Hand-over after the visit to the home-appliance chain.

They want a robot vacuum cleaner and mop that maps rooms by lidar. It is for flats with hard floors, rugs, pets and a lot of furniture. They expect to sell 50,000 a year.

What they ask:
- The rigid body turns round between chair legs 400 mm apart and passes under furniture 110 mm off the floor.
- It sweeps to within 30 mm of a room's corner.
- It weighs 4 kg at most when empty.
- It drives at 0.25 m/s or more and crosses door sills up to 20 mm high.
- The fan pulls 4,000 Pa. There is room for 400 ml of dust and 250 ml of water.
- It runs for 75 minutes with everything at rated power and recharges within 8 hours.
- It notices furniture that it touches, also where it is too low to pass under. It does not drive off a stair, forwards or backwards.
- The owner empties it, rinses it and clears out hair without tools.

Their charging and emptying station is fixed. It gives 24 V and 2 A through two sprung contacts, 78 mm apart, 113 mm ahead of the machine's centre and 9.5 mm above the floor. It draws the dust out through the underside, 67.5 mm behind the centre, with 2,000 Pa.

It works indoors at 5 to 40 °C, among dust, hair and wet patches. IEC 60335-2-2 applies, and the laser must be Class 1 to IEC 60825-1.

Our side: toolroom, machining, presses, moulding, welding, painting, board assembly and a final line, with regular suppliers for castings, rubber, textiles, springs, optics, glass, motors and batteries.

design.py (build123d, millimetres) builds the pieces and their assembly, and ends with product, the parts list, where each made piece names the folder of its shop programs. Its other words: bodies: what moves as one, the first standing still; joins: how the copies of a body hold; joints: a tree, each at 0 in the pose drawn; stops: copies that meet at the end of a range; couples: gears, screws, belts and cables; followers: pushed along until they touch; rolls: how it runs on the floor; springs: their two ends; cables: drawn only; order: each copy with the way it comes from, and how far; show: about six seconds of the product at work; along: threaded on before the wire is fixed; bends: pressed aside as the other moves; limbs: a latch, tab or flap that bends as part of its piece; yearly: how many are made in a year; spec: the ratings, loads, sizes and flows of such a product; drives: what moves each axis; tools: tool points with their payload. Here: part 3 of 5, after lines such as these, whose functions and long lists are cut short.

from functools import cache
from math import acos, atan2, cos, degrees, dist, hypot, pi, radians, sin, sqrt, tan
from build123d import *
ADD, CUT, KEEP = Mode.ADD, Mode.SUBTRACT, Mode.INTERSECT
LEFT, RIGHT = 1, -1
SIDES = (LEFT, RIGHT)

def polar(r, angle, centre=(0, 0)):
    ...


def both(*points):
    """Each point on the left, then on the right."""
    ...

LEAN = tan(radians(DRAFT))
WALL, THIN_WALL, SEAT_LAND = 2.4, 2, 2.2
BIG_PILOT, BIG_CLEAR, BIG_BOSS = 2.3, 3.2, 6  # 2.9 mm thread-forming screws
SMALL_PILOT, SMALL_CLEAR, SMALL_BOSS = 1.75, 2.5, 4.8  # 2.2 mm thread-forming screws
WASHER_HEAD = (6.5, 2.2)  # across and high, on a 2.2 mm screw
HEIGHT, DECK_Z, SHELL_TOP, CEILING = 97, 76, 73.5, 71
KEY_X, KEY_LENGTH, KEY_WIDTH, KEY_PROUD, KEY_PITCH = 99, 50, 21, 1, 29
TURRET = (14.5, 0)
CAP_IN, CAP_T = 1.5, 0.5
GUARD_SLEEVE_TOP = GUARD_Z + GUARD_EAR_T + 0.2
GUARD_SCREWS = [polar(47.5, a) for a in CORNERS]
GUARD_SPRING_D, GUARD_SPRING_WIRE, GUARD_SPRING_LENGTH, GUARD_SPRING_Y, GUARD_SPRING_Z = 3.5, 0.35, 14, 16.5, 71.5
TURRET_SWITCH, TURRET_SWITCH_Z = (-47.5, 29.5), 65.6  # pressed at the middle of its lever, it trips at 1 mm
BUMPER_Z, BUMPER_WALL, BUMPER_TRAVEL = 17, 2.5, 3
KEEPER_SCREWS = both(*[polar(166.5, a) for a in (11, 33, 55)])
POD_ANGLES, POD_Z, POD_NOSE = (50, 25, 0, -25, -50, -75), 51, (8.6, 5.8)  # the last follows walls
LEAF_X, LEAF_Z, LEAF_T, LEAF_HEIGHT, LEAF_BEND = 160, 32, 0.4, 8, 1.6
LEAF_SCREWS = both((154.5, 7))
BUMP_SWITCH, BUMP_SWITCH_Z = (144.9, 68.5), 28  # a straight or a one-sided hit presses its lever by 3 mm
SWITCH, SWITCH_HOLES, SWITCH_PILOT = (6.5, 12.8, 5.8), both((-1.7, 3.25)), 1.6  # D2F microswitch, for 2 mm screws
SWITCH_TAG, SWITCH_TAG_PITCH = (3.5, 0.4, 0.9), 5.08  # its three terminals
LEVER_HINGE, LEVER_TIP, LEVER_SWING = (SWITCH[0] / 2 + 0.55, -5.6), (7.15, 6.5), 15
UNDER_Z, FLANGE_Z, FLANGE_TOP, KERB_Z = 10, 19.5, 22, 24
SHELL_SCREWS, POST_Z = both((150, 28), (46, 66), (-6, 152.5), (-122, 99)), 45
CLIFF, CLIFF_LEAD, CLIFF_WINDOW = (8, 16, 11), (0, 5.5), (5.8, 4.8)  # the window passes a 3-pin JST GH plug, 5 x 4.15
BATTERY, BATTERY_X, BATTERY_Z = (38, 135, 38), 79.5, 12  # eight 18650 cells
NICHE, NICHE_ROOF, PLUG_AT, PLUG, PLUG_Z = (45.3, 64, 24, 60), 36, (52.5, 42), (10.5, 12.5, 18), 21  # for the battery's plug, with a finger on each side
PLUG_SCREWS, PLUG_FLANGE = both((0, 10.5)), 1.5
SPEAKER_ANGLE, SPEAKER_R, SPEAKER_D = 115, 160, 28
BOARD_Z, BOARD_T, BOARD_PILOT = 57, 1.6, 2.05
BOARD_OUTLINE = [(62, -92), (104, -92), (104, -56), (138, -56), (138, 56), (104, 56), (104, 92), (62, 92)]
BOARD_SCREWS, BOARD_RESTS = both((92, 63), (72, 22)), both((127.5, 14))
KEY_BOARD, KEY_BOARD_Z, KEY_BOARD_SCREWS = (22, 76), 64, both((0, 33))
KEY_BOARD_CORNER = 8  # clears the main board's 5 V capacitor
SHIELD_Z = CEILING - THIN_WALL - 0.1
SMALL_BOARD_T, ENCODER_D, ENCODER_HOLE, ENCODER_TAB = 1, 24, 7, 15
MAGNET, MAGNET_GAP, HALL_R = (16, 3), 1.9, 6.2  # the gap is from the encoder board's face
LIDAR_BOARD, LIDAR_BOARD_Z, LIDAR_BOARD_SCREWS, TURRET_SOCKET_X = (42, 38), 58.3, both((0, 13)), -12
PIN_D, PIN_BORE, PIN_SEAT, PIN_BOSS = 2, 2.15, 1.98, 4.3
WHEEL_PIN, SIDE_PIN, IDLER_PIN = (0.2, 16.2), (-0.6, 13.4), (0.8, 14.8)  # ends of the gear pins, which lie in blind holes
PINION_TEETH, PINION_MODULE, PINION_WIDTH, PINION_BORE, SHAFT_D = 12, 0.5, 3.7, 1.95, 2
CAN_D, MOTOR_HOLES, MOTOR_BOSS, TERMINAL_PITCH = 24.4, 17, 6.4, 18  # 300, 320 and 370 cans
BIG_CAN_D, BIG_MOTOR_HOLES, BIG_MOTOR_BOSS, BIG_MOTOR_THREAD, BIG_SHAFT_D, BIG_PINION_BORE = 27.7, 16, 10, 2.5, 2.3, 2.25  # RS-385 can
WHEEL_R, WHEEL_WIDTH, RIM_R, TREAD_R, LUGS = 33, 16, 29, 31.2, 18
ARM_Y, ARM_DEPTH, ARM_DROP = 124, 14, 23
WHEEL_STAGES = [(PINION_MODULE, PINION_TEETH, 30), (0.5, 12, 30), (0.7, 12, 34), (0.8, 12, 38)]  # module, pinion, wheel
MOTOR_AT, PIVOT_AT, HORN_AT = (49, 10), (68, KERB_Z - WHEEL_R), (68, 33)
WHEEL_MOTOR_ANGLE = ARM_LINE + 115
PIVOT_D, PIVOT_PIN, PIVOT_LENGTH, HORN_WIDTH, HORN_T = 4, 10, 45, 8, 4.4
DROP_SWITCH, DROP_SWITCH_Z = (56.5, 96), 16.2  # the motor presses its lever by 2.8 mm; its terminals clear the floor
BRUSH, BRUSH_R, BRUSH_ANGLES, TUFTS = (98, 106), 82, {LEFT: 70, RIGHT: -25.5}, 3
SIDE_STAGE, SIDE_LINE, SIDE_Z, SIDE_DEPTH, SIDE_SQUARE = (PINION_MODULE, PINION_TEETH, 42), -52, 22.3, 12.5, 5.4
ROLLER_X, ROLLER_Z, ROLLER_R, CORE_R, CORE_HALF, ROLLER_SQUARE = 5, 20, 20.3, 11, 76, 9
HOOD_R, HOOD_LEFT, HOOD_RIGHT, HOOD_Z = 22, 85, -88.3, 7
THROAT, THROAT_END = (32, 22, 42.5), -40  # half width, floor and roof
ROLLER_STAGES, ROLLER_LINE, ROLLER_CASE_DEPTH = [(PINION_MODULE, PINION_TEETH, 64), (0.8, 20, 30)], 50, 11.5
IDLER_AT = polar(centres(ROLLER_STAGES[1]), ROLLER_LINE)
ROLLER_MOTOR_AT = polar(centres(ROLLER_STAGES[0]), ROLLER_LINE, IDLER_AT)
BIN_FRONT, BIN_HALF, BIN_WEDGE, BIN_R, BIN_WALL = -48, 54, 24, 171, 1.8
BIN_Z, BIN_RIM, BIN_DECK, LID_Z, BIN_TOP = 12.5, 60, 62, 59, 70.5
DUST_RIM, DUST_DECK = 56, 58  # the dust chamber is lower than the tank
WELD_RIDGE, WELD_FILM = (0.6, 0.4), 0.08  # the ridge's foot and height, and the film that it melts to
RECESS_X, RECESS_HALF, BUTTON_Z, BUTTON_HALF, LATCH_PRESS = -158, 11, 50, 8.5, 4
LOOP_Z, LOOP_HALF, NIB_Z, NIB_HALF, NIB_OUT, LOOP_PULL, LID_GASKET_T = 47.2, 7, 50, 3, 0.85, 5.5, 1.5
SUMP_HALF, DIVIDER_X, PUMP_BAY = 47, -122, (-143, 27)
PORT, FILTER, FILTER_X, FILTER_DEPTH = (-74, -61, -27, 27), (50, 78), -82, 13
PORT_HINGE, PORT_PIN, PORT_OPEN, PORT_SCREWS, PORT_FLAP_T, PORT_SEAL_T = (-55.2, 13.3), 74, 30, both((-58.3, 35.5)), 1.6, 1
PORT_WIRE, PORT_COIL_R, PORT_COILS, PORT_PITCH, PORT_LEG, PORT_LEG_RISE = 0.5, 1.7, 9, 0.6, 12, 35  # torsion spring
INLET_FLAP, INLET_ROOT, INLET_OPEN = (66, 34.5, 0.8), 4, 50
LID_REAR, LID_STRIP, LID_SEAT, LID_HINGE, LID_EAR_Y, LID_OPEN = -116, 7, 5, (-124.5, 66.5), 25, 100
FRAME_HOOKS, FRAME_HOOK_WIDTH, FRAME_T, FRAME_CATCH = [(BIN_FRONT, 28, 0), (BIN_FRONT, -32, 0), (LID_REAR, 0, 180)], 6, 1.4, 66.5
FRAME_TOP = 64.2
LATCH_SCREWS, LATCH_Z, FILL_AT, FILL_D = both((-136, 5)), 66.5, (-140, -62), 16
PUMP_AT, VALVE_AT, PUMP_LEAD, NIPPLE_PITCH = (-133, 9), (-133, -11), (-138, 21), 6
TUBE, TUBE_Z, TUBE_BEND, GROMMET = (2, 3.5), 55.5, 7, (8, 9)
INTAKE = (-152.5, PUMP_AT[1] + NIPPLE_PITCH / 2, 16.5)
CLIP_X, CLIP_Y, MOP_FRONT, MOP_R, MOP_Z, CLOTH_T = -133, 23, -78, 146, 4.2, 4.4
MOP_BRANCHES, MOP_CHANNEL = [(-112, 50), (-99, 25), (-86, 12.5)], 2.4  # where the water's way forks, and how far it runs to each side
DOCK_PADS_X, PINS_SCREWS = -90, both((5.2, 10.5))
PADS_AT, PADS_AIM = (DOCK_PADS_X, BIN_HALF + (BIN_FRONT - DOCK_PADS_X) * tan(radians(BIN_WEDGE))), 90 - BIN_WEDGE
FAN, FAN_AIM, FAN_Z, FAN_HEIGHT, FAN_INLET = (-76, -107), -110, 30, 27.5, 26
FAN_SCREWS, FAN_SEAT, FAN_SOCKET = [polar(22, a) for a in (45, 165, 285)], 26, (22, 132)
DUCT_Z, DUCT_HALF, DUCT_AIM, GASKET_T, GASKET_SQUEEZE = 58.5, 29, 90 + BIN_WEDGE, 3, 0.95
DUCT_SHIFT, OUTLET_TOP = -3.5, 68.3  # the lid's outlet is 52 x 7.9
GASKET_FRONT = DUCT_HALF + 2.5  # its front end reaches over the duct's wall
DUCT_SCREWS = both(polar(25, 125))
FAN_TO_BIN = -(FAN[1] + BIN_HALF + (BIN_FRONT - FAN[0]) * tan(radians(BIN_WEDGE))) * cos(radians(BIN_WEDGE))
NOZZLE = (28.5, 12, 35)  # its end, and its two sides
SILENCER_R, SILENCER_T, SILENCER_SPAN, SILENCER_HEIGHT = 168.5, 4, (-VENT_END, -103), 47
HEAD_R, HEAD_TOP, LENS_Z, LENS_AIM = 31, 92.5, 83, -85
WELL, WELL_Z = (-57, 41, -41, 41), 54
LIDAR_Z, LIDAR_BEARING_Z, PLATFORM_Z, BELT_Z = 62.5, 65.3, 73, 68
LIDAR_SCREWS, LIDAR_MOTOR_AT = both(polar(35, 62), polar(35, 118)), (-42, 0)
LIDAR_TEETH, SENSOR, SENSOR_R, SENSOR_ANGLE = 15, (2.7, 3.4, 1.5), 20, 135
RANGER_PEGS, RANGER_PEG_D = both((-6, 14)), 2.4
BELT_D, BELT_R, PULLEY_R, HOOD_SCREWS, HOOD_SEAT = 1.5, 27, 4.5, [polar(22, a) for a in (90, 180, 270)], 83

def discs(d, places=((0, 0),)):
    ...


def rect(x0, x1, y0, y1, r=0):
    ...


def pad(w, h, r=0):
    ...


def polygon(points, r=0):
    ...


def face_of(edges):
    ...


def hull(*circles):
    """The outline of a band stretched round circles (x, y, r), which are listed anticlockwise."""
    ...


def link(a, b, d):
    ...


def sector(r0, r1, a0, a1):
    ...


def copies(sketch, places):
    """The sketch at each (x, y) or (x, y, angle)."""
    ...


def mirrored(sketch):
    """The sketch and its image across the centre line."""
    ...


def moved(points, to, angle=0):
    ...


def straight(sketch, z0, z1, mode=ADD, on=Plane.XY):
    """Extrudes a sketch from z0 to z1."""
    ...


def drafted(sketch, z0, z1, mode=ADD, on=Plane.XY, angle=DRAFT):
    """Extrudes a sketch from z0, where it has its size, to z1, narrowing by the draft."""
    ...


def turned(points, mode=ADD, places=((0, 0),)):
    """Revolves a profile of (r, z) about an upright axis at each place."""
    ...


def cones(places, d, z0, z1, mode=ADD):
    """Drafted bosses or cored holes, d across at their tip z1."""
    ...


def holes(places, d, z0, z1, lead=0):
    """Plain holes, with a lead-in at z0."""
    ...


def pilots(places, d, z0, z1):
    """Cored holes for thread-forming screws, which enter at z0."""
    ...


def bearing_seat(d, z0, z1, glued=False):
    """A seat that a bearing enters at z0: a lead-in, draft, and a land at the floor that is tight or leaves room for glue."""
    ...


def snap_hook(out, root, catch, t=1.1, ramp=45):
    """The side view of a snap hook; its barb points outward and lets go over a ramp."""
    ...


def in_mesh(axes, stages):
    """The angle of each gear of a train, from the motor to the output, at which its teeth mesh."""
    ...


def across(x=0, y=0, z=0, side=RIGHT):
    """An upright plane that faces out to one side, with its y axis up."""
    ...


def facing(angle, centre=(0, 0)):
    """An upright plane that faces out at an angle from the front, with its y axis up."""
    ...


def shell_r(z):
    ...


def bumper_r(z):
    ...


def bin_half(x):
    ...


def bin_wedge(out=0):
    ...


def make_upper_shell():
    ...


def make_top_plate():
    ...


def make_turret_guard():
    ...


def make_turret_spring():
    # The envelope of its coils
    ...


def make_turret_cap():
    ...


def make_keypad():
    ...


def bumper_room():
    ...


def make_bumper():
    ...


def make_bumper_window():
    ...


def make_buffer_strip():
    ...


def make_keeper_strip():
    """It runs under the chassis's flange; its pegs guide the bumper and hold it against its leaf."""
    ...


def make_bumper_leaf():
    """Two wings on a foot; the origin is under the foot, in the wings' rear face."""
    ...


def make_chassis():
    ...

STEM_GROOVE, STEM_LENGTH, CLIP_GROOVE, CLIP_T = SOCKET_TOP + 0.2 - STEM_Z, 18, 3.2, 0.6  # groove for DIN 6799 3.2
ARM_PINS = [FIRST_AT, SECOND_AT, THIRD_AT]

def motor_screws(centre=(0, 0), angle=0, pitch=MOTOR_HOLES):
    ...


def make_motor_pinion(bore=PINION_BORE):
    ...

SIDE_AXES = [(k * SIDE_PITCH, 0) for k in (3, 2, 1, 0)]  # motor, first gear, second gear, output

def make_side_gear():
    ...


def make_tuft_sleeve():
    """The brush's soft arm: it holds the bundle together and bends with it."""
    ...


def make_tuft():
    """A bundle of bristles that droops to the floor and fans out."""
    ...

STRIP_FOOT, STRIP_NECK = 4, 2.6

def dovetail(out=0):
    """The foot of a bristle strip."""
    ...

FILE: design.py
def make_bristle_row():
    """A strip that slides into the core's dovetail; its bristles lean into a vee, which sweeps toward the middle."""
    def bristles(z, lean):
        return Pos(Z=z) * polygon([(CORE_R + 0.2, -STRIP_NECK / 2), polar(ROLLER_R, lean - 6), polar(ROLLER_R, lean + 6), (CORE_R + 0.2, STRIP_NECK / 2)])

    with BuildPart() as p:
        straight(dovetail(), -CORE_HALF, CORE_HALF)
        loft([bristles(-CORE_HALF, 12), bristles(0, -12), bristles(CORE_HALF, 12)], ruled=True)
    return p.part


# ---------------------------------------------------------------- container and mop

BIN_FLOOR = BIN_Z + BIN_WALL
SLOPE_R, SLOPE_TOP, STEP_X = 150, 21, DIVIDER_X + 1
PORT_HALF, FLAP_UNDER = PORT[3] + 4.5, PORT_HINGE[1] + PORT_COIL_R + PORT_WIRE / 2
FLAP_TOP = FLAP_UNDER + PORT_FLAP_T
PORT_ROOF = FLAP_TOP + PORT_SEAL_T - 0.1


def bin_outline(out=0):
    """With a recess at the rear for the thumb."""
    return (bin_wedge(out) & discs(2 * (BIN_R + out))) - rect(-200, RECESS_X - out, out - RECESS_HALF, RECESS_HALF - out)


def bin_body(inset):
    with BuildPart() as p:
        drafted(bin_outline(-inset), BIN_RIM, BIN_Z + inset)
        turned([(SLOPE_R - inset / 4, BIN_Z + inset), (BIN_R + 21 - inset / 4, 2 * SLOPE_TOP - BIN_Z + inset), (BIN_R + 21, BIN_Z + inset)], CUT)
    return p.part


def port_pocket(out=0):
    return rect(PORT[0] - 4.3 - out, PORT_HINGE[0] + 4.8 + out, -PORT_HALF - out, PORT_HALF + out, 1 + out)


def pin_slots(out=0):
    return copies(pad(PIN_D + 0.1 + 2 * out, PORT_PIN + 0.4 + 2 * out), [(PORT_HINGE[0], 0)])


def pump_bay(out=0):
    x, y = PUMP_BAY
    return rect(x - out, DIVIDER_X + out, -y - out, y + out)


def grommet_notch():
    return copies(pad(5, GROMMET[0]), [(PUMP_BAY[0], INTAKE[1])])


@cache
def make_container():
    """As welded: the ridge of container_moulding has melted into the seam."""
    half, floor, roof = THROAT
    pin_under, pin_top = PORT_HINGE[1] - PIN_D / 2, PORT_HINGE[1] + PIN_D / 2
    with BuildPart() as p:
        add(bin_body(0))
        straight(rect(DIVIDER_X, BIN_FRONT - 0.6, -SUMP_HALF, SUMP_HALF), UNDER_Z, BIN_Z)
        drafted(rect(BIN_FRONT - 1, BIN_FRONT + NIB_OUT, -NIB_HALF, NIB_HALF), DUST_RIM, NIB_Z)  # for the lid's loop
        # The room inside, less the walls between dust, pump and water, and the pocket of the emptying port
        with BuildPart(mode=Mode.PRIVATE) as room:
            add(bin_body(BIN_WALL))
            drafted(rect(DIVIDER_X - 1.2, DIVIDER_X + 1.2, -120, 120) + (pump_bay(1.2) - pump_bay(-1.2)), BIN_FLOOR, BIN_RIM, CUT, angle=0.55)
            straight(rect(DIVIDER_X + BIN_WALL, BIN_FRONT - 0.6 - BIN_WALL, BIN_WALL - SUMP_HALF, SUMP_HALF - BIN_WALL), UNDER_Z + BIN_WALL, BIN_FLOOR)
            drafted(port_pocket(BIN_WALL), UNDER_Z, PORT_ROOF + BIN_WALL, CUT)
            drafted(pin_slots(BIN_WALL), UNDER_Z, pin_top + BIN_WALL, CUT)
            cones(PORT_SCREWS, WASHER_HEAD[0] + 4, UNDER_Z, pin_under + BIN_WALL, CUT)
            cones(PORT_SCREWS, SMALL_BOSS, pin_under, pin_under + 8.6, CUT)
        add(room.part, mode=CUT)
        straight(rect(STEP_X, 0, -120, 120), DUST_RIM, BIN_RIM, CUT)
        # The port's flap lies up in the pocket, out of the way of sills; the heads of two screws keep its pin in the slots
        drafted(port_pocket(), UNDER_Z, PORT_ROOF, CUT)
        straight(rect(*PORT, 3), PORT_ROOF, PORT_ROOF + BIN_WALL, CUT)
        straight(pin_slots(), UNDER_Z, pin_top, CUT)
        straight(discs(WASHER_HEAD[0] + 0.5, PORT_SCREWS), UNDER_Z, pin_under, CUT)
        pilots(PORT_SCREWS, SMALL_PILOT, pin_under, pin_under + 7.2)
        # Inlet, seats for pump and valve, slots for the mop's clips, notch for the grommet
        straight(rect(2 - half, half - 2, floor + 2.5, roof - 2.5, 3), BIN_FRONT + 1, BIN_FRONT - 4, CUT, Plane.YZ)
        drafted(discs(16.6, [PUMP_AT]) - discs(14.1, [PUMP_AT]), BIN_FLOOR, BIN_FLOOR + 5)
        holes([VALVE_AT], 4.1, BIN_Z, BIN_FLOOR)
        straight(copies(pad(7, 2.2), both((CLIP_X, CLIP_Y - 0.5))), BIN_Z, BIN_FLOOR, CUT)
        drafted(grommet_notch(), BIN_RIM, BIN_RIM - GROMMET[1], CUT)
    return p.part


def container_moulding():
    """As moulded: an energy director, a 60 degree ridge, runs along the rim, the divider and the pump's bay, but for the grommet's notch."""
    foot, height = WELD_RIDGE
    outside, tip = foot / 2 - BIN_WALL / 2, foot / 2 - height * tan(radians(30))
    inside = bin_outline(-BIN_WALL / 2 - tip)
    tank = (inside & rect(-200, DIVIDER_X - tip, -120, 120)) - pump_bay(tip)
    with BuildPart() as p:
        add(make_container())
        tank_rim, dust_rim = BIN_RIM - WELD_FILM, DUST_RIM - WELD_FILM
        straight(rect(-200, 0, -120, 120), tank_rim, BIN_RIM + 1, CUT)
        straight(rect(STEP_X, 0, -120, 120), dust_rim, BIN_RIM, CUT)
        for z, span, rooms in ((tank_rim, (-200, DIVIDER_X + foot / 2), (tank, pump_bay(-tip))), (dust_rim, (STEP_X + 0.5, 0), (inside,))):
            with BuildPart(mode=Mode.PRIVATE) as ridge:
                drafted(bin_outline(outside) & rect(*span, -120, 120), z, z + height, angle=30)
                for room in rooms:
                    drafted(room, z + height, z, CUT, angle=30)
                straight(grommet_notch(), z, z + height, CUT)
            add(ridge.part)
    return p.part


def filter_outline(out=0):
    return copies(pad(FILTER[0] + 2 * out, FILTER[1] + 2 * out, 4 + out), [(FILTER_X, 0)])


HINGE_LUG, HINGE_EAR = 3.4, 3
LUG_Y = LID_EAR_Y + HINGE_EAR / 2 + 0.3 + HINGE_LUG / 2


def lid_outline(inset=0):
    """It leaves a strip of the cover free on the left, for the pump's contacts."""
    slant, front, rear = cos(radians(BIN_WEDGE)), BIN_FRONT - inset, LID_REAR + inset
    return polygon([(x, inset / slant - bin_half(x)) for x in (rear, front)] + [(x, bin_half(x) - (inset + LID_STRIP) / slant) for x in (front, rear)])


def make_container_cover():
    """It shuts the tank, and steps down to a frame round the whole dust chamber."""
    (x, z), riser, clamp = LID_HINGE, (STEP_X + 0.1, STEP_X + 0.1 + THIN_WALL), BIN_FRONT - BIN_WALL - INLET_FLAP[2]
    tongue, flap_lane = bin_outline(-BIN_WALL - 0.2) - bin_outline(-BIN_WALL - 1.4), (-INLET_FLAP[0] / 2 - 0.5, INLET_FLAP[0] / 2 + 0.5)
    with BuildPart() as p:
        straight(polygon([(-200, BIN_RIM), (riser[0], BIN_RIM), (riser[0] + 0.1, DUST_RIM), (0, DUST_RIM),
                          (0, DUST_DECK), (riser[1], DUST_DECK), (riser[1] - 0.1, BIN_DECK), (-200, BIN_DECK)]), -120, 120, on=Plane.XZ)
        straight(bin_outline() - lid_outline(LID_SEAT), DUST_RIM, BIN_DECK, KEEP)
        # Tongues locate it for welding and trap the flash; a rib clamps the inlet's flap; an upstand closes the shell's mouth
        straight(tongue & rect(-200, DIVIDER_X - 1.4, -120, 120), BIN_RIM - 1.5, BIN_RIM)
        straight((tongue & rect(riser[0] + 0.3, 0, -120, 120)) - rect(BIN_FRONT - 5, 0, *flap_lane), DUST_RIM - 1.5, DUST_RIM)
        straight(polygon([(clamp - 1.3, DUST_RIM), (clamp, DUST_RIM), (clamp - 0.05, DUST_RIM - INLET_ROOT + 1), (clamp - 0.5, DUST_RIM - INLET_ROOT), (clamp - 1.2, DUST_RIM - INLET_ROOT)]),
                 -INLET_FLAP[0] / 2, INLET_FLAP[0] / 2, on=Plane.XZ)
        drafted((bin_outline() - discs(2 * (BIN_R - BIN_WALL - 0.1))) - rect(-200, 0, -LATCH_HALF - 0.5, LATCH_HALF + 0.5), BIN_DECK, BIN_TOP)
        # A rib ends the latch's travel; a wedge leads the lid's loop onto its nib
        drafted(rect(RECESS_X + 0.3, RECESS_X + 2, -RECESS_HALF, RECESS_HALF), BIN_DECK, LATCH_Z - (LATCH_ROOT - RECESS_X) * tan(radians(LATCH_PRESS)))
        straight(polygon([(BIN_FRONT, DUST_RIM), (BIN_FRONT + NIB_OUT, DUST_RIM), (BIN_FRONT, DUST_DECK)]), -NIB_HALF, NIB_HALF, on=Plane.XZ)
        drafted(copies(pad(8, HINGE_LUG), both((x, LUG_Y))), BIN_DECK, z + 3.5)
        cones(LATCH_SCREWS, SMALL_BOSS, BIN_DECK, LATCH_Z)
        holes([FILL_AT], FILL_D, BIN_RIM, BIN_DECK)
        holes([PUMP_LEAD], 3, BIN_RIM, BIN_DECK)
        pilots(LATCH_SCREWS, SMALL_PILOT, LATCH_Z, BIN_RIM + 1)
        straight(discs(PIN_SEAT, [LID_HINGE]), -40, 40, CUT, Plane.XZ)
    return p.part


@cache
def lid_skin():
    with BuildPart() as p:
        drafted(lid_outline(), LID_Z, BIN_TOP)
    return p.part


def lid_outlet(out=0):
    """Where the air leaves for the fan."""
    middle = moved([(FAN_TO_BIN, DUCT_SHIFT)], FAN, DUCT_AIM)[0]
    return copies(pad(6, 2 * (DUCT_HALF - 3 + out)), [(*middle, DUCT_AIM)])


LOOP_BACK = [(BIN_FRONT + 0.25, LOOP_Z), (BIN_FRONT, LID_Z)]
EAR_Z, FRAME_DECK, CATCH_OUT, TONGUE_HALF = BIN_DECK + 1, LID_Z + FRAME_T, 0.6, FRAME_HOOK_WIDTH / 2 + 2


def make_container_lid():
    """It swings open with the filter in it, and lays the whole dust chamber bare."""
    (x, z), a = LID_HINGE, radians(LID_OPEN)
    high, ceiling = BIN_TOP - z, BIN_TOP - 1.6
    heel = (z - BIN_DECK + high * cos(a)) / sin(a)  # it meets the cover when the lid is open
    with BuildPart() as p:
        add(lid_skin())
        drafted(copies(rect(x - heel - 0.1, LID_REAR + 1, -HINGE_EAR / 2 - 0.05, HINGE_EAR / 2 + 0.05), both((0, LID_EAR_Y))), EAR_Z, BIN_TOP)
        for y in (LID_EAR_Y, -LID_EAR_Y):
            straight(polygon([(LID_REAR + 1, LID_Z), (LID_REAR, LID_Z), (LID_REAR - 1.5, EAR_Z), (LID_REAR + 1, EAR_Z)]), y - HINGE_EAR / 2 - 0.05, y + HINGE_EAR / 2 + 0.05, on=Plane.XZ)
        straight(polygon([(x - heel - 1, EAR_Z), (x - 2.4, EAR_Z), (x - heel - 1, z - 1.3)]), -40, 40, CUT, Plane.XZ)
        # A foot sets the gasket's squeeze; three ledges take the filter frame's hooks
        foot = copies(rect(-LID_STRIP - 1, 2 - LID_STRIP, -26, -24), [(*PADS_AT, PADS_AIM)])
        drafted(foot, LID_Z, LID_Z + 4)
        straight(foot - lid_outline(), DUST_DECK, LID_Z)
        drafted(copies(rect(-1, CATCH_OUT + 0.07, -FRAME_HOOK_WIDTH / 2, FRAME_HOOK_WIDTH / 2), FRAME_HOOKS), FRAME_DECK + 0.1, FRAME_CATCH)
        drafted(lid_outline(1.6), LID_Z, ceiling, CUT)
        straight(copies(rect(-3, 0, -TONGUE_HALF - 0.1, TONGUE_HALF + 0.1), FRAME_HOOKS), LID_Z, FRAME_DECK + 0.1, CUT)
        drafted(lid_outlet(0.1), LID_Z, OUTLET_TOP, CUT)
        # Ribs and posts hold the filter and its frame down
        drafted(copies(pad(8, 1.4), both((FILTER_X - FILTER[0] / 2 + 1, 22), (FILTER_X + FILTER[0] / 2 - 1, 22))), ceiling, FRAME_TOP)
        cones([(v.X, v.Y) for v in lid_outline(4.5).vertices()], 2, ceiling, FRAME_DECK)
        # A springy loop catches under the container's nib
        loop = polygon([*LOOP_BACK, (BIN_FRONT - 0.5, LID_Z), (BIN_FRONT - 0.5, BIN_TOP), (BIN_FRONT + 1.1, BIN_TOP), (BIN_FRONT + 1.45, LOOP_Z)])
        for side in SIDES:
            straight(loop, side * (NIB_HALF + 0.3), side * LOOP_HALF, on=Plane.XZ)
        straight(loop & rect(-200, 0, LOOP_Z, NIB_Z - 0.05), -LOOP_HALF, LOOP_HALF, on=Plane.XZ)
        straight(discs(PIN_BORE, [LID_HINGE]), -40, 40, CUT, Plane.XZ)
    return p.part


def make_lid_gasket():
    """Under the lid's rim and the edge of the filter's frame, which squeeze it by a third."""
    with BuildPart() as p:
        straight(lid_outline(0.05) - lid_outline(LID_SEAT), 0, LID_GASKET_T)
    return p.part


FRAME_FLOOR = FRAME_TOP - FILTER_DEPTH
MESH_T, SPONGE_T, HEPA_T = 0.3, 3, 8


def hook_windows():
    return copies(rect(-0.8, CATCH_OUT + 0.1, -FRAME_HOOK_WIDTH / 2, FRAME_HOOK_WIDTH / 2), FRAME_HOOKS)


def make_filter_frame():
    """A plate that fills the lid's rim, with a well for the filters; a thumb on each of its three hooks frees it."""
    w, h = FILTER[0] - 8, (FILTER[1] - 8 - 2 * 2.5) / 3
    hook = polygon([(CATCH_OUT + 0.1 - out, z) for out, z in snap_hook(0, FRAME_DECK, FRAME_CATCH + 0.05)])
    with BuildPart() as p:
        tongues = copies(rect(-3, CATCH_OUT + 1.2, -TONGUE_HALF, TONGUE_HALF), FRAME_HOOKS)
        straight(lid_outline(1.8) + tongues + (lid_outlet() & lid_outline()) - hook_windows(), LID_Z, FRAME_DECK)
        for x, y, angle in FRAME_HOOKS:
            straight(hook, -FRAME_HOOK_WIDTH / 2, FRAME_HOOK_WIDTH / 2, on=facing(angle - 90, (x, y)))
        drafted(filter_outline(), LID_Z, FRAME_FLOOR)
        drafted(filter_outline(0.2), FRAME_DECK, FRAME_TOP)
        drafted(filter_outline(-1.3), FRAME_TOP, FRAME_FLOOR + 1.3, CUT)
        straight(copies(pad(w, h, 2), [(FILTER_X, k * (h + 2.5)) for k in (-1, 0, 1)]), FRAME_FLOOR, FRAME_FLOOR + 1.3, CUT)
    return p.part


def filter_sheet(inset):
    return pad(FILTER[0] - 2 * inset, FILTER[1] - 2 * inset, 4 - inset)


def filter_layer(thickness):
    with BuildPart() as p:
        straight(filter_sheet(1.5), 0, thickness)
    return p.part


def make_filter_sponge():
    return filter_layer(SPONGE_T)


def make_hepa_filter():
    with BuildPart() as p:
        drafted(filter_sheet(1.27), HEPA_T, 0)
        for k in range(-9, 10):
            straight(polygon([(k * 3.6 - 1.5, HEPA_T), (k * 3.6 + 1.5, HEPA_T), (k * 3.6, 1)]), 4 - FILTER[0] / 2, FILTER[0] / 2 - 4, CUT, Plane.YZ)
    return p.part


LATCH_TIP, LATCH_HALF, LATCH_ROOT, BUTTON_X = -170, 12.5, LATCH_SCREWS[0][0] - 4, RECESS_X - 1.8
LATCH_CATCH = 0.15 - sqrt((shell_r(CEILING) - WALL) ** 2 - LATCH_HALF ** 2)


@cache
def button_lane():
    with BuildPart() as p:
        drafted(rect(-180, RECESS_X, -BUTTON_HALF, BUTTON_HALF), LATCH_Z, BUTTON_Z)
    return p.part


def make_container_latch():
    """A springy arm with a ledge for the thumb; its two barbs stand 1.2 mm deep in the groove under the shell's rim."""
    top, x = LATCH_Z + THIN_WALL, BUTTON_X
    barb = polygon([(LATCH_CATCH - 0.05, top), (x + 6, top), (LATCH_CATCH + 3.9, CEILING - 0.6), (LATCH_CATCH + 0.8, CEILING + 1.2), (LATCH_CATCH, CEILING + 1.2)])
    with BuildPart() as p:
        straight(polygon([(x, LATCH_Z), (x - 2, LATCH_Z), (x - 2.3, BUTTON_Z + 2), (LATCH_TIP + 2, BUTTON_Z + 2), (LATCH_TIP + 1, BUTTON_Z + 2.8), (LATCH_TIP, BUTTON_Z + 2.8),
                          (LATCH_TIP, BUTTON_Z), (x - 0.3, BUTTON_Z)]), -LATCH_HALF, LATCH_HALF, on=Plane.XZ)
        add(button_lane(), mode=KEEP)
        straight(rect(LATCH_CATCH - 0.5, LATCH_ROOT + 7.5, -LATCH_HALF, LATCH_HALF, 0.4) - rect(-200, x - 2, -BUTTON_HALF, BUTTON_HALF), LATCH_Z, top)
        for side in SIDES:
            straight(barb, side * (BUTTON_HALF + 0.5), side * (LATCH_HALF - 0.5), on=Plane.XZ)
        holes(LATCH_SCREWS, SMALL_CLEAR, LATCH_Z, top)
    return p.part


def make_fill_plug():
    with BuildPart() as p:
        straight(hull((0, 0, FILL_D / 2 + 2.5), (0, 15, 4)), 0, 1.6)
        turned([(FILL_D / 2 - 2, 0), (FILL_D / 2 - 1.9, -4.5), (FILL_D / 2 - 0.5, -4.5), (FILL_D / 2 + 0.4, -3.5), (FILL_D / 2 + 0.4, 0)])
        holes([(0, 0)], 0.8, 0, 1.6)  # lets air in as the pump draws
    return p.part


def make_tube_grommet():
    """It shuts the notch between tank and pump; the cover presses it in."""
    (w, h), squeeze = GROMMET, 0.7
    with BuildPart() as p:
        straight(pad(w + squeeze, h + squeeze, 0.3), 0, 2.6)
        straight(rect(-w / 2 - 2, w / 2 + 2, -h / 2 - 2, h / 2 + squeeze / 2, 0.3), 2.6, 3.8)
        holes([(0, 0)], TUBE[1] - 0.3, 0, 3.8)
    return p.part


def make_tube(start, end):
    """A silicone tube that rises from one point and comes down on another."""
    with BuildPart() as p:
        with BuildLine() as way:
            FilletPolyline(start, (*start[:2], TUBE_Z), (*end[:2], TUBE_Z), end, radius=TUBE_BEND)
        sweep(Pos(start) * (discs(TUBE[1]) - discs(TUBE[0])), way.wire())
    return p.part


def inlet_flap_plane():
    """The inner face of the container's front wall, from its rim downward."""
    return Plane((BIN_FRONT - BIN_WALL - (BIN_RIM - DUST_RIM) * LEAN, 0, DUST_RIM), x_dir=(0, -1, 0), z_dir=(-1, 0, LEAN))


def make_inlet_flap():
    """It hangs over the inlet, and keeps the dust in; 100 Pa lifts it."""
    width, length, thickness = INLET_FLAP
    with BuildPart() as p:
        straight(rect(-width / 2, width / 2, -length, 0, 1), 0, thickness, on=inlet_flap_plane())
    return p.part


KNUCKLE_Y, KNUCKLE = PORT[3] + 0.5, (5.2, 3)


def make_port_flap():
    """Its spring holds it shut against 800 Pa, seven times a full load of dust; the station sucks it open until its heel meets the roof."""
    (x, z), a = PORT_HINGE, radians(PORT_OPEN)
    heel = (PORT_ROOF - z - (FLAP_TOP - z) * cos(a)) / sin(a)
    with BuildPart() as p:
        straight(rect(PORT[0] - 3.3, x + heel, 0.4 - PORT_HALF, PORT_HALF - 0.4, 0.8) - rect(x - 2.2, 0, -4, 4), FLAP_UNDER, FLAP_TOP)
        drafted(copies(pad(*KNUCKLE), both((x, KNUCKLE_Y))), FLAP_UNDER, z - 2.4)
        straight(discs(PIN_BORE, [PORT_HINGE]), -PORT_HALF, PORT_HALF, CUT, Plane.XZ)
    return p.part


def make_port_seal():
    with BuildPart() as p:
        straight(rect(PORT[0] - 3.2, PORT[1] + 3.2, PORT[2] - 3.2, PORT[3] + 3.2, 1) - rect(*PORT, 3), 0, PORT_SEAL_T)
    return p.part


def port_spring_legs():
    """Tip and root of each leg, from the pin's axis: one lies under the flap, the other bears on the pocket's roof."""
    half, a = (PORT_COILS - PORT_LEG_RISE / 360) * PORT_PITCH / 2, radians(PORT_LEG_RISE)
    x, z = polar(PORT_COIL_R, 90 + PORT_LEG_RISE)
    tip_z = PORT_ROOF - PORT_HINGE[1] - PORT_WIRE / 2 * cos(a)
    return [((-PORT_LEG, -half, PORT_COIL_R), (0, -half, PORT_COIL_R)), ((x + (tip_z - z) / tan(a), half, tip_z), (x, half, z))]


def make_port_spring():
    legs = port_spring_legs()
    half = legs[1][1][1] + PORT_WIRE / 2
    with BuildPart() as p:
        straight(discs(2 * PORT_COIL_R + PORT_WIRE) - discs(2 * PORT_COIL_R - PORT_WIRE), -half, half, on=Plane.XZ)
        for tip, root in legs:
            straight(discs(PORT_WIRE - 0.02), 0, dist(tip, root), on=Plane(root, z_dir=Vector(tip) - Vector(root)))
    return p.part


def mop_outline(inset=0):
    with BuildSketch() as s:
        add(discs(2 * (MOP_R - inset)) & rect(-200, MOP_FRONT - inset, -108 + inset, 108 - inset))
        fillet(s.vertices().group_by(Axis.X)[-1], 8 - inset)
    return s.sketch


CLIP_CATCH, CLIP_HALF, CLIP_WINDOW = BIN_FLOOR + 0.05, 3.3, CLIP_Y + 3


def mop_ways():
    """The water's way from the valve as straight runs, and its eight ends; every outlet is equally far."""
    ends, runs = [(VALVE_AT[0], 0)], [(VALVE_AT, (VALVE_AT[0], 0))]
    for x, reach in MOP_BRANCHES:
        runs += [run for end in ends for run in ((end, (x, end[1])), ((x, end[1] - reach), (x, end[1] + reach)))]
        ends = [(x, y + side * reach) for _, y in ends for side in SIDES]
    return runs, ends


def mop_channel(out=0):
    half = MOP_CHANNEL / 2 + out
    with BuildSketch() as s:
        for a, b in mop_ways()[0]:
            add(rect(min(a[0], b[0]) - half, max(a[0], b[0]) + half, min(a[1], b[1]) - half, max(a[1], b[1]) + half))
        add(copies(pad(6 + 2 * out, 6 + 2 * out), [VALVE_AT]))
    return s.sketch


def make_mop_holder():
    top = MOP_Z + WALL
    with BuildPart() as p:
        straight(mop_outline(), MOP_Z, top)
        drafted(mop_outline() - mop_outline(1.6), top, UNDER_Z - 0.4)
        # A channel forks three times, and waters the cloth across its leading edge
        drafted(mop_channel(1.6), top, UNDER_Z - 1)
        drafted(mop_channel(), UNDER_Z - 1, top, CUT)
        holes(mop_ways()[1], 2, MOP_Z, top)
        # Pads bear on the container, and two clips hook over its floor and let go at about 15 N
        drafted(copies(pad(1.6, 16), both((-105.5, 20))), top, UNDER_Z)
        drafted(copies(pad(12, 1.6), both((CLIP_X, 36))) + copies(pad(1.6, 16), [(4 - MOP_R, 0)]), top, BIN_Z)
        clip = snap_hook(CLIP_Y + 0.5, top, CLIP_CATCH)
        straight(mirrored(rect(CLIP_X - CLIP_HALF, CLIP_X + CLIP_HALF, CLIP_Y + 0.5, CLIP_WINDOW)), MOP_Z, top, CUT)
        for side in SIDES:
            straight(polygon([(side * y, z) for y, z in clip]), CLIP_X - CLIP_HALF, CLIP_X + CLIP_HALF, on=Plane.YZ)
    return p.part


def make_mop_cloth():
    with BuildPart() as p:
        straight(mop_outline(), 0, CLOTH_T)
    return p.part


# ---------------------------------------------------------------- fan duct

DUCT_HEIGHT, DUCT_LENGTH = BIN_TOP - DUCT_Z, FAN_TO_BIN - GASKET_T + GASKET_SQUEEZE

def make_fan_duct():
    """From the fan's axis, with x toward the container."""
    with BuildPart() as p:
        drafted(hull((0, 0, 17), (DUCT_LENGTH + 10, DUCT_SHIFT - 1, DUCT_HALF + 3)) & rect(-50, DUCT_LENGTH, -50, 50), 0, DUCT_HEIGHT)
        for screw in DUCT_SCREWS:
            straight(link((0, 0), screw, 7), 0, THIN_WALL)
        add(duct_room(), mode=CUT)
        holes([(0, 0)], FAN_INLET, 0, 3)
        holes(DUCT_SCREWS, SMALL_CLEAR, 0, THIN_WALL)
    return p.part


@cache
def duct_room():
    with BuildPart() as p:
        straight(hull((0, 0, 15.1), (DUCT_LENGTH + 10, DUCT_SHIFT - 1, DUCT_HALF + 1.1)), 0, DUCT_HEIGHT)
        straight(polygon([(-20, 2.2), (DUCT_LENGTH, 1.5), (DUCT_LENGTH, DUCT_HEIGHT - 1.5), (-20, DUCT_HEIGHT - 2.2)]), -50, 50, KEEP, Plane.XZ)
    return p.part


def make_duct_gasket():
    with BuildPart() as p:
        straight(rect(-GASKET_FRONT, DUCT_HALF, DUST_DECK - 0.3, BIN_TOP + 0.3, 1) - rect(3 - DUCT_HALF, DUCT_HALF - 3, FRAME_DECK, OUTLET_TOP, 1), 0, GASKET_T)
    return p.part


def make_fan_gasket():
    with BuildPart() as p:
        straight(discs(FAN_INLET + 7) - discs(FAN_INLET), 0, 1.5)
    return p.part


def make_silencer():
    """Open-cell foam lines the grille, 9 mm clear of the nozzle: the exhaust passes its 4700 mm2 at under 2 m/s."""
    with BuildPart() as p:
        straight(sector(SILENCER_R - SILENCER_T, SILENCER_R, *SILENCER_SPAN), 0, SILENCER_HEIGHT)
    return p.part


# ---------------------------------------------------------------- lidar: the head shows between the turret's posts

LIDAR_PLATE, PLATFORM_TOP, COIL_POST = LIDAR_Z + THIN_WALL, PLATFORM_Z + THIN_WALL, 8
LENS_Y = 11


def make_lidar_base():
    with BuildPart() as p:
        plate = hull((0, 0, 26), (*LIDAR_MOTOR_AT, 13))
        for screw in LIDAR_SCREWS:
            plate += link((0, 0), screw, 8)
        straight(plate, LIDAR_Z, LIDAR_PLATE)
        # Seat for a 6805 bearing, a post for the coil, pads for the board
        cones([(0, 0)], 41, LIDAR_PLATE, PLATFORM_Z - 0.8)
        bearing_seat(37, PLATFORM_Z - 0.8, LIDAR_BEARING_Z, glued=True)
        # Teeth on the seat's rim tell the head its angle; the wide gap is zero
        pitch = 360 / LIDAR_TEETH
        gaps = copies(sector(18, 22, 0, pitch / 2), [(0, 0, k * pitch) for k in range(1, LIDAR_TEETH)]) + sector(18, 22, -pitch / 4, pitch / 2)
        straight(gaps, PLATFORM_Z - 0.8, PLATFORM_Z - 2.6, CUT)
        turned([(0, LIDAR_BEARING_Z), (16.9, LIDAR_BEARING_Z), (16.7, LIDAR_PLATE), (0, LIDAR_PLATE)], CUT)
        cones([(0, 0)], COIL_POST - 0.2, LIDAR_PLATE, PLATFORM_Z - 2)
        cones([(0, 0)], 4.2, LIDAR_Z, PLATFORM_Z - 2, CUT)
        cones(LIDAR_BOARD_SCREWS, SMALL_BOSS, LIDAR_Z, LIDAR_BOARD_Z)
        pilots(LIDAR_BOARD_SCREWS, SMALL_PILOT, LIDAR_BOARD_Z, LIDAR_PLATE)
        holes([(7, 0)], 2.4, LIDAR_Z, LIDAR_PLATE)
        holes([LIDAR_MOTOR_AT], MOTOR_BOSS + 0.1, LIDAR_Z, LIDAR_PLATE)
        holes(motor_screws(LIDAR_MOTOR_AT, 0), 2.2, LIDAR_Z, LIDAR_PLATE)
        holes(LIDAR_SCREWS, SMALL_CLEAR, LIDAR_Z, LIDAR_PLATE)
    return p.part


def belt_groove(r):
    """A vee in which the round belt's centre runs at radius r."""
    deep = BELT_D / 2 / sin(radians(40))
    wide = 2 * deep * tan(radians(40))
    turned([(r - deep + 0.3, BELT_Z - 0.25), (r + deep, BELT_Z - wide), (r + deep, BELT_Z + wide), (r - deep + 0.3, BELT_Z + 0.25)], CUT)


def make_lidar_rotor():
    low, shoulder = BELT_Z - 2, LIDAR_BEARING_Z + 7
    with BuildPart() as p:
        straight(discs(2 * HEAD_R), PLATFORM_Z, PLATFORM_TOP)
        turned([(BELT_R - 2.5, PLATFORM_Z), (BELT_R - 2.4, low), (BELT_R + 0.2, low), (BELT_R + 0.3, PLATFORM_Z)])
        belt_groove(BELT_R)
        turned([(0, PLATFORM_Z), (0, LIDAR_BEARING_Z), (12.1, LIDAR_BEARING_Z), (12.37, LIDAR_BEARING_Z + 0.4), (12.45, shoulder - SEAT_LAND), (12.45, shoulder),
                (13.9, shoulder), (14.1, PLATFORM_Z)])
        cones([(0, 0)], 21, LIDAR_BEARING_Z, PLATFORM_Z, CUT)
        cones(HOOD_SCREWS, SMALL_BOSS, PLATFORM_TOP, HOOD_SEAT)
        pilots(HOOD_SCREWS, SMALL_PILOT, HOOD_SEAT, PLATFORM_TOP)
        cones(RANGER_PEGS, RANGER_PEG_D - 0.06, PLATFORM_TOP, PLATFORM_TOP + 2.2)  # they set the ranger's aim
        holes([(0, 0), (-8, 0)], 3.5, PLATFORM_Z, PLATFORM_TOP)
        straight(copies(pad(SENSOR[0] + 0.1, SENSOR[1] + 0.1), [(*polar(SENSOR_R, SENSOR_ANGLE), SENSOR_ANGLE)]), PLATFORM_Z, PLATFORM_TOP, CUT)
    return p.part


def lens_openings():
    """For the laser and for the lens."""
    with BuildPart() as p:
        straight(link((-LENS_Y - 2, LENS_Z), (-LENS_Y + 2, LENS_Z), 7.5) + link((LENS_Y - 4, LENS_Z), (LENS_Y + 3, LENS_Z), 8), 20, 35, on=Plane.YZ)
    return p.part


def make_lidar_hood():
    with BuildPart() as p:
        cones([(0, 0)], 2 * HEAD_R - 0.5, PLATFORM_TOP, HEAD_TOP)
        fillet(p.edges().group_by(Axis.Z)[-1], 1.5)
        cones([(0, 0)], 2 * HEAD_R - 3.7, PLATFORM_TOP, HEAD_TOP - 1.6, CUT)
        cones(HOOD_SCREWS, 7.6, HEAD_TOP - 1.6, HOOD_SEAT)
        cones(HOOD_SCREWS, 4.8, HEAD_TOP, HOOD_SEAT + 1.5, CUT)
        holes(HOOD_SCREWS, SMALL_CLEAR, HOOD_SEAT, HOOD_SEAT + 1.5)
        add(lens_openings(), mode=CUT)
    return p.part


def make_lidar_pulley():
    with BuildPart() as p:
        straight(discs(2 * PULLEY_R + 0.8), BELT_Z - 2, BELT_Z + 2)
        belt_groove(PULLEY_R)
        holes([(0, 0)], SHAFT_D - 0.04, BELT_Z - 2, BELT_Z + 2, 0.25)
    return p.part


def make_lidar_belt():
    with BuildPart() as p:
        path = hull((0, 0, BELT_R), (*LIDAR_MOTOR_AT, PULLEY_R)).wire()
        with BuildSketch(Plane(path @ 0, z_dir=path % 0)):
            Circle(BELT_D / 2)
        sweep(path=path)
    return p.part


def make_ranger():
    """Laser and line sensor on a bracket, over their round board."""
    with BuildPart() as p:
        straight(discs(37) + rect(0, 19, -17, 17), 0, 1)
        straight(rect(3, 18, -17, 17, 1), 1, 13)
        straight(discs(7, [(y, LENS_Z - PLATFORM_TOP) for y in (-LENS_Y, LENS_Y)]), 18, 24.5, on=Plane.YZ)
        straight(pad(9, 9) + rect(-15, -11, -7, 7), 1, 2.6)
        holes(RANGER_PEGS, RANGER_PEG_D + 0.1, 0, 1)
    return p.part


# ---------------------------------------------------------------- boards

def board(outline, thickness, screws=(), d=SMALL_CLEAR):
    with BuildPart() as p:
        straight(outline, 0, thickness)
        if screws:
            holes(screws, d, 0, thickness)
    return p.part


def make_main_board():
    return board(polygon(BOARD_OUTLINE, 2), BOARD_T, BOARD_SCREWS, BIG_CLEAR)


def make_board_shield():
    """A roof against dust and drips; its legs stand round the heads of the board's screws."""
    with BuildPart() as p:
        outline, tall_sockets = polygon(BOARD_OUTLINE, 3), rect(55, 79.5, 44, 77, 2)
        straight(outline - tall_sockets, SHIELD_Z, SHIELD_Z + THIN_WALL)
        drafted(outline - offset(outline, -1.6, mode=Mode.PRIVATE) - rect(120, 150, -24, 24) - tall_sockets, SHIELD_Z, SHIELD_Z - 2.6)
        cones(BOARD_SCREWS, 8.6, SHIELD_Z, BOARD_Z + BOARD_T)
        cones(BOARD_SCREWS, 5.5, BOARD_Z + BOARD_T, SHIELD_Z, CUT)
        straight(copies(pad(KEY_BOARD[0] + 2, KEY_BOARD[1] + 2, 3), [(KEY_X, 0)]), SHIELD_Z, CEILING, CUT)
    return p.part


def make_key_board():
    return board(pad(*KEY_BOARD, KEY_BOARD_CORNER), BOARD_T, KEY_BOARD_SCREWS)


def make_lidar_board():
    return board(pad(*LIDAR_BOARD, 2), SMALL_BOARD_T, LIDAR_BOARD_SCREWS)


TERMINALS, TERMINAL_D = both((0, TERMINAL_PITCH / 2)), 1.4


def make_encoder_board():
    return board(discs(ENCODER_D) + rect(0, ENCODER_TAB, -7, 7, 1) - discs(ENCODER_HOLE), SMALL_BOARD_T, TERMINALS, TERMINAL_D + 0.2)


# ---------------------------------------------------------------- bought parts

def make_screw(d, length, head, height, point):
    """A pan head with a cross recess; point is the length of its tip."""
    with BuildPart() as p:
        turned([(0, -length), (max(d / 2 - point / 2, d / 10), -length), (d / 2, point - length), (d / 2, 0), (head / 2, 0), (head / 2, height / 2), (head * 0.32, height), (0, height)])
        straight(pad(head / 2, d / 5) + pad(d / 5, head / 2), height / 2, height, CUT)
    return p.part


def make_tapping(d, length):
    return make_screw(d, length, round(1.9 * d, 1), round(0.83 * d, 2), 0.8 * d)


def make_pin(d, length):
    with BuildPart() as p:
        turned([(0, 0), (0.4 * d, 0), (d / 2, d / 10), (d / 2, length - d / 10), (0.4 * d, length), (0, length)])
    return p.part


def make_ring(bore, outside, width):
    with BuildPart() as p:
        straight(discs(outside) - discs(bore), 0, width)
    return p.part


def make_bearing(bore, outside, width):
    """Inner ring, and outer ring with its shields."""
    land = bore + 0.32 * (outside - bore)
    return make_ring(bore, land, width), make_ring(land + 0.1, outside, width)


def make_e_clip():
    with BuildPart() as p:
        add(make_ring(CLIP_GROOVE, 7, CLIP_T))
        straight(polygon([(0, -1.3), (4, -2), (4, 2), (0, 1.3)]), 0, CLIP_T, CUT)
    return p.part


TAPPED_DEPTH = 3.6


def make_can(d, length, thread=3, pitch=MOTOR_HOLES, boss=MOTOR_BOSS, shaft=SHAFT_D):
    """A brushed motor with its face on z = 0, two tapped holes and two terminals."""
    with BuildPart() as p:
        straight(discs(d), -length, 0)
        fillet(p.edges().group_by(Axis.Z)[-1], 0.8)
        straight(discs(boss), -length - 1.2, boss / 4)
        straight(discs(3, TERMINALS), -length - 1.2, -length)
        straight(discs(TERMINAL_D, TERMINALS), -length - 3, -length)
        holes([(0, 0)], shaft + 0.06, -length - 1.2, boss / 4)
        holes(motor_screws(pitch=pitch), thread, 0, -TAPPED_DEPTH)
    return p.part


def make_shaft(length, nose, tail=1.2, d=SHAFT_D):
    with BuildPart() as p:
        straight(discs(d), -length - tail, nose)
    return p.part


def make_battery():
    w, length, h = BATTERY
    with BuildPart() as p:
        straight(rect(-w / 2, w / 2, 0, h, 9.3), -length / 2, length / 2, on=Plane.XZ)
        ends = p.edges().group_by(Axis.Y)
        fillet(ends[0] + ends[-1], 1.5)
    return p.part


def make_battery_connector():
    """Socket and plug, mated; the socket's flange is screwed up against the niche's roof, which takes the push of the plug."""
    with BuildPart() as p:
        straight(pad(*PLUG[:2]), PLUG_Z, PLUG_Z + PLUG[2])
        straight(link(*PLUG_SCREWS, 7), NICHE_ROOF - PLUG_FLANGE, NICHE_ROOF)
        holes(PLUG_SCREWS, SMALL_CLEAR, NICHE_ROOF - PLUG_FLANGE, NICHE_ROOF)
    return p.part


def make_angle_sensor():
    with BuildPart() as p:
        straight(pad(*SENSOR[:2]), 0, SENSOR[2])
    return p.part


def make_switch():
    """It lies on its side, with the lever toward +x and the terminals toward -x."""
    length, thickness, width = SWITCH_TAG
    with BuildPart() as p:
        straight(pad(*SWITCH[:2]), 0, SWITCH[2])
        tags = copies(rect(-length, 0, -thickness / 2, thickness / 2), [(-SWITCH[0] / 2, k * SWITCH_TAG_PITCH) for k in (-1, 0, 1)])
        straight(tags, (SWITCH[2] - width) / 2, (SWITCH[2] + width) / 2)
        holes(SWITCH_HOLES, 2.1, 0, SWITCH[2])
    return p.part


def make_switch_lever():
    with BuildPart() as p:
        straight(link(LEVER_HINGE, LEVER_TIP, 0.3) + discs(1, [LEVER_HINGE]), 1, SWITCH[2] - 1)
    return p.part


def make_cliff_sensor():
    with BuildPart() as p:
        straight(pad(*CLIFF[:2], 0.8), 1 - CLIFF[2], 0)
        straight(discs(5, both((0, 4))), -CLIFF[2], 0)
        holes([(0, 0)], SMALL_PILOT, 0, -6)
    return p.part


def make_infrared_pod():
    """Emitter and receiver in a case that lies against the bumper's inner face, with a nose in its opening."""
    (w, h), face = POD_NOSE, bumper_r(POD_Z) - BUMPER_WALL + 0.9
    with BuildPart() as p:
        straight(sector(163, 175, -2.8, 2.8), POD_Z - 5.5, POD_Z + 5.5)
        add(bumper_room(), mode=KEEP)
        straight(rect(-w / 2, w / 2, POD_Z - h / 2, POD_Z + h / 2), face - 2, face, on=Plane.YZ)
        straight(discs(3.4, [(y, POD_Z) for y in (-2, 2)]), face - 0.5, face, CUT, Plane.YZ)
    return p.part


def make_speaker():
    with BuildPart() as p:
        turned([(0, 0), (SPEAKER_D / 2 - 1.5, 0), (SPEAKER_D / 2, 0.5), (SPEAKER_D / 2, 5), (SPEAKER_D / 2 - 1.5, 5), (4, 3), (0, 3.8)])
    return p.part


def make_tact_switch():
    with BuildPart() as p:
        straight(pad(6, 6), 0, 3.5)
        straight(discs(3.5), 3.5, 5)
    return p.part


def scroll(inset):
    """The blower's spiral, which ends in its nozzle along +x."""
    turn = [polar(r - inset, a) for r, a in ((28, 20), (29, -30), (30.5, -90), (32, -150), (33.5, -210), (35, -270))]
    end, low, high = NOZZLE
    return face_of([Edge.make_spline(turn), *Wire.make_polygon([turn[-1], (end + inset, high - inset), (end + inset, low + inset), turn[0]], close=False).edges()])


def make_fan():
    """Scroll with its inlet on top, and the motor's plate and driver underneath."""
    with BuildPart() as p:
        straight(scroll(0), 0, FAN_HEIGHT)
        straight(discs(6.5, FAN_SCREWS), FAN_SEAT - FAN_Z, 0)
        straight(discs(6, moved(DUCT_SCREWS, (0, 0), DUCT_AIM - FAN_AIM)), FAN_HEIGHT, DUCT_Z - FAN_Z)
        straight(discs(30), -5, 0)
        straight(copies(rect(12, FAN_SOCKET[0], -4, 4), [(0, 0, FAN_SOCKET[1])]), -4, 0)
        straight(scroll(1.5), 7, FAN_HEIGHT - 5, CUT)
        holes([(0, 0)], FAN_INLET, FAN_HEIGHT, FAN_HEIGHT - 5)
        holes([(0, 0)], 3.06, 7, -3)
        holes(FAN_SCREWS, BIG_PILOT, FAN_SEAT - FAN_Z, 5)
        holes(moved(DUCT_SCREWS, (0, 0), DUCT_AIM - FAN_AIM), SMALL_PILOT, DUCT_Z - FAN_Z, FAN_HEIGHT - 4.4)
    return p.part


def make_impeller():
    with BuildPart() as p:
        straight(discs(3), -2.8, 8)
        turned([(0, 7.6), (24.5, 7.6), (24.5, 8.8), (9, 10), (3, 15), (0, 15)])
        straight(copies(link((10.5, 3), (20.5, -11.5), 1), [(0, 0, k * 40) for k in range(9)]), 8, FAN_HEIGHT - 6)
    return p.part


PUMP_HEIGHT, VALVE_HEIGHT, NIPPLE = 28, 14, (2.5, 4)
PUMP_TOP = BIN_FLOOR + PUMP_HEIGHT


def make_pump():
    with BuildPart() as p:
        straight(discs(13.96), 0, PUMP_HEIGHT)
        straight(discs(NIPPLE[0], both((0, NIPPLE_PITCH / 2))) - discs(1.4, both((0, NIPPLE_PITCH / 2))), PUMP_HEIGHT, PUMP_HEIGHT + NIPPLE[1])
    return p.part


def make_valve():
    r, shoulder = NIPPLE[0] / 2, VALVE_HEIGHT - NIPPLE[1]
    with BuildPart() as p:
        turned([(0.6, -5), (2, -5), (2, 0), (3.5, 0), (3.5, shoulder), (r, shoulder), (r, VALVE_HEIGHT), (0.6, VALVE_HEIGHT)])
    return p.part


def make_contact_pads():
    """Along the container's left side, with x outward."""
    with BuildPart() as p:
        straight(rect(-5, 0, -7, 7, 0.5), 0, 6.5)
    return p.part


def make_contact_pins():
    """Its pins are drawn pressed in by half their stroke; two screws hold its flange on the chassis."""
    seat = DUCT_Z - 1 - DUST_DECK
    with BuildPart() as p:
        straight(rect(0.7, 8, -7, 7, 0.5), seat, 6.5)
        straight(link(*PINS_SCREWS, 5.4), seat, seat + PLUG_FLANGE)
        holes(PINS_SCREWS, SMALL_CLEAR, seat, seat + PLUG_FLANGE)
        straight(discs(2, [(y, 3.5) for y in (-3, 3)]), 0, 1, on=Plane.YZ)
    return p.part


# ---------------------------------------------------------------- where the copies stand

FLIP = Rot(X=180)
WHEEL_AXES = [MOTOR_AT, *ARM_PINS, (0, 0)]
ROLLER_AXES = [ROLLER_MOTOR_AT, IDLER_AT, (0, 0)]
SIDE_ANGLES, ROLLER_ANGLES = in_mesh(SIDE_AXES, [SIDE_STAGE] * 3), in_mesh(ROLLER_AXES, ROLLER_STAGES)


def at(point=(0, 0), z=0, angle=0):
    return Pos(*point, z) * Rot(Z=angle)


def on_arm(side, point=(0, 0), z=0, angle=0):
    return across(0, side * ARM_Y, WHEEL_R, side).location * at((-side * point[0], point[1]), z, angle)


def wheel_gear(side, k, z):
    """The place of a gear in the wheel's train; 0 is the motor's pinion."""
    return on_arm(side, WHEEL_AXES[k], z, in_mesh([(-side * x, y) for x, y in WHEEL_AXES], WHEEL_STAGES)[k])


def wheel_motor(side, z=0):
    return on_arm(side, MOTOR_AT, z, 90 - side * (WHEEL_MOTOR_ANGLE - 90))


def on_side_drive(side, point=(0, 0), z=0, angle=0):
    return at((BRUSH[0], side * BRUSH[1]), SIDE_Z, side * SIDE_LINE) * at(point, z, angle)


def side_gear(side, k, z):
    """The place of a gear in a side drive, with the brush turned as it stands."""
    turn = (BRUSH_ANGLES[side] - side * SIDE_LINE) * (-SIDE_STAGE[2] / SIDE_STAGE[1]) ** (3 - k)
    return on_side_drive(side, SIDE_AXES[k], z, SIDE_ANGLES[k] + turn)


def on_brush(side, k=0):
    return at((BRUSH[0], side * BRUSH[1]), 0, BRUSH_ANGLES[side] + k * 360 / TUFTS)


def on_roller_case(point=(0, 0), z=0, angle=0):
    return across(ROLLER_X, HOOD_LEFT, ROLLER_Z, LEFT).location * at(point, z, angle)


def on_roller(y=0, angle=0):
    return on_roller_case(z=y - HOOD_LEFT, angle=angle)


def on_lidar(point=(0, 0), z=0, angle=0):
    return at(TURRET) * at(point, z, angle)


def on_head(point=(0, 0), z=0):
    return on_lidar(angle=LENS_AIM) * at(point, z)


def on_angle_sensor():
    return on_head() * at(polar(SENSOR_R, SENSOR_ANGLE), PLATFORM_Z + 0.2, SENSOR_ANGLE)


def on_fan(point=(0, 0), z=0):
    return at(FAN, 0, FAN_AIM) * at(point, z)


def on_duct(point=(0, 0), z=0):
    return at(FAN, DUCT_Z, DUCT_AIM) * at(point, z)


SWITCH_PLACES = [at(BUMP_SWITCH, BUMP_SWITCH_Z), at((BUMP_SWITCH[0], -BUMP_SWITCH[1]), BUMP_SWITCH_Z + SWITCH[2]) * FLIP] + [
    Plane((DROP_SWITCH[0], side * DROP_SWITCH[1] + SWITCH[2] / 2, DROP_SWITCH_Z + SWITCH[0] / 2), x_dir=(0, 0, 1), z_dir=(0, -1, 0)).location for side in SIDES] + [
    on_lidar(TURRET_SWITCH, TURRET_SWITCH_Z + SWITCH[2]) * FLIP]
PORT_AXIS = at((PORT_HINGE[0], 0), PORT_HINGE[1])
GUARD_SPRING_X = TURRET[0] + WELL[0]

if __name__ == "__main__":
    big_screw, board_screw, long_screw = make_tapping(2.9, 9.5), make_tapping(2.6, 7), make_tapping(2.9, 22)
    small_screw, switch_screw, washer_screw = make_tapping(2.2, 6.5), make_tapping(2, 11), make_screw(2.2, 6.5, *WASHER_HEAD, 1.8)
    motor_screw, roller_motor_screw, lidar_motor_screw = make_screw(3, 5, 5.6, 2.4, 0.4), make_screw(BIG_MOTOR_THREAD, 5, 5, 2.1, 0.3), make_screw(2, 4, 4, 1.6, 0.3)
    inner_685, outer_685 = make_bearing(5, 11, 5)
    inner_684, outer_684 = make_bearing(4, 9, 4)
    inner_6802, outer_6802 = make_bearing(15, 24, 5)
    inner_6805, outer_6805 = make_bearing(25, 37, 7)
    gear_pin, side_pin, stub_pin = make_pin(PIN_D, WHEEL_PIN[1] - WHEEL_PIN[0]), make_pin(PIN_D, SIDE_PIN[1] - SIDE_PIN[0]), make_pin(PIVOT_D, PIVOT_PIN)
    pinion, cluster_gear, tuft, sleeve = make_motor_pinion(), make_side_gear(), make_tuft(), make_tuft_sleeve()
    lid_top, magnet_back = SIDE_DEPTH + THIN_WALL, 1.2 + SMALL_BOARD_T + MAGNET_GAP + MAGNET[1]

    assembly = Compound(children=[
        Location() * make_chassis(),  # Chassis-1
        Location() * make_upper_shell(),  # Upper shell-1
        Location() * make_top_plate(),  # Top plate-1
        on_lidar() * make_turret_guard(),  # Turret guard-1
        on_lidar(z=HEIGHT - CAP_T) * make_turret_cap(),  # Turret cap-1
        at((KEY_X, 0)) * make_keypad(),  # Keypad-1
        *[at(p, POST_Z - WALL) * FLIP * big_screw for p in SHELL_SCREWS],  # Shell screw
        *[on_lidar(p, GUARD_SLEEVE_TOP) * washer_screw for p in GUARD_SCREWS],  # Turret screw
        *[Plane.YZ.offset(GUARD_SPRING_X).location * Pos(side * GUARD_SPRING_Y, GUARD_SPRING_Z) * make_turret_spring() for side in SIDES],  # Turret spring

        Location() * make_bumper(),  # Bumper-1
        Location() * make_bumper_window(),  # Bumper window-1
        Location() * make_buffer_strip(),  # Buffer strip-1
        Location() * make_keeper_strip(),  # Keeper strip-1
        *[at(p, BUMPER_Z + 1) * FLIP * small_screw for p in KEEPER_SCREWS],  # Keeper screw
        *[Rot(Z=a) * make_infrared_pod() for a in POD_ANGLES],  # Infrared pod
        at((LEAF_X, 0), LEAF_Z) * make_bumper_leaf(),  # Bumper leaf-1
        *[at(p, LEAF_Z + LEAF_T) * small_screw for p in LEAF_SCREWS],  # Leaf screw
        *[place * make_switch() for place in SWITCH_PLACES],  # Microswitch
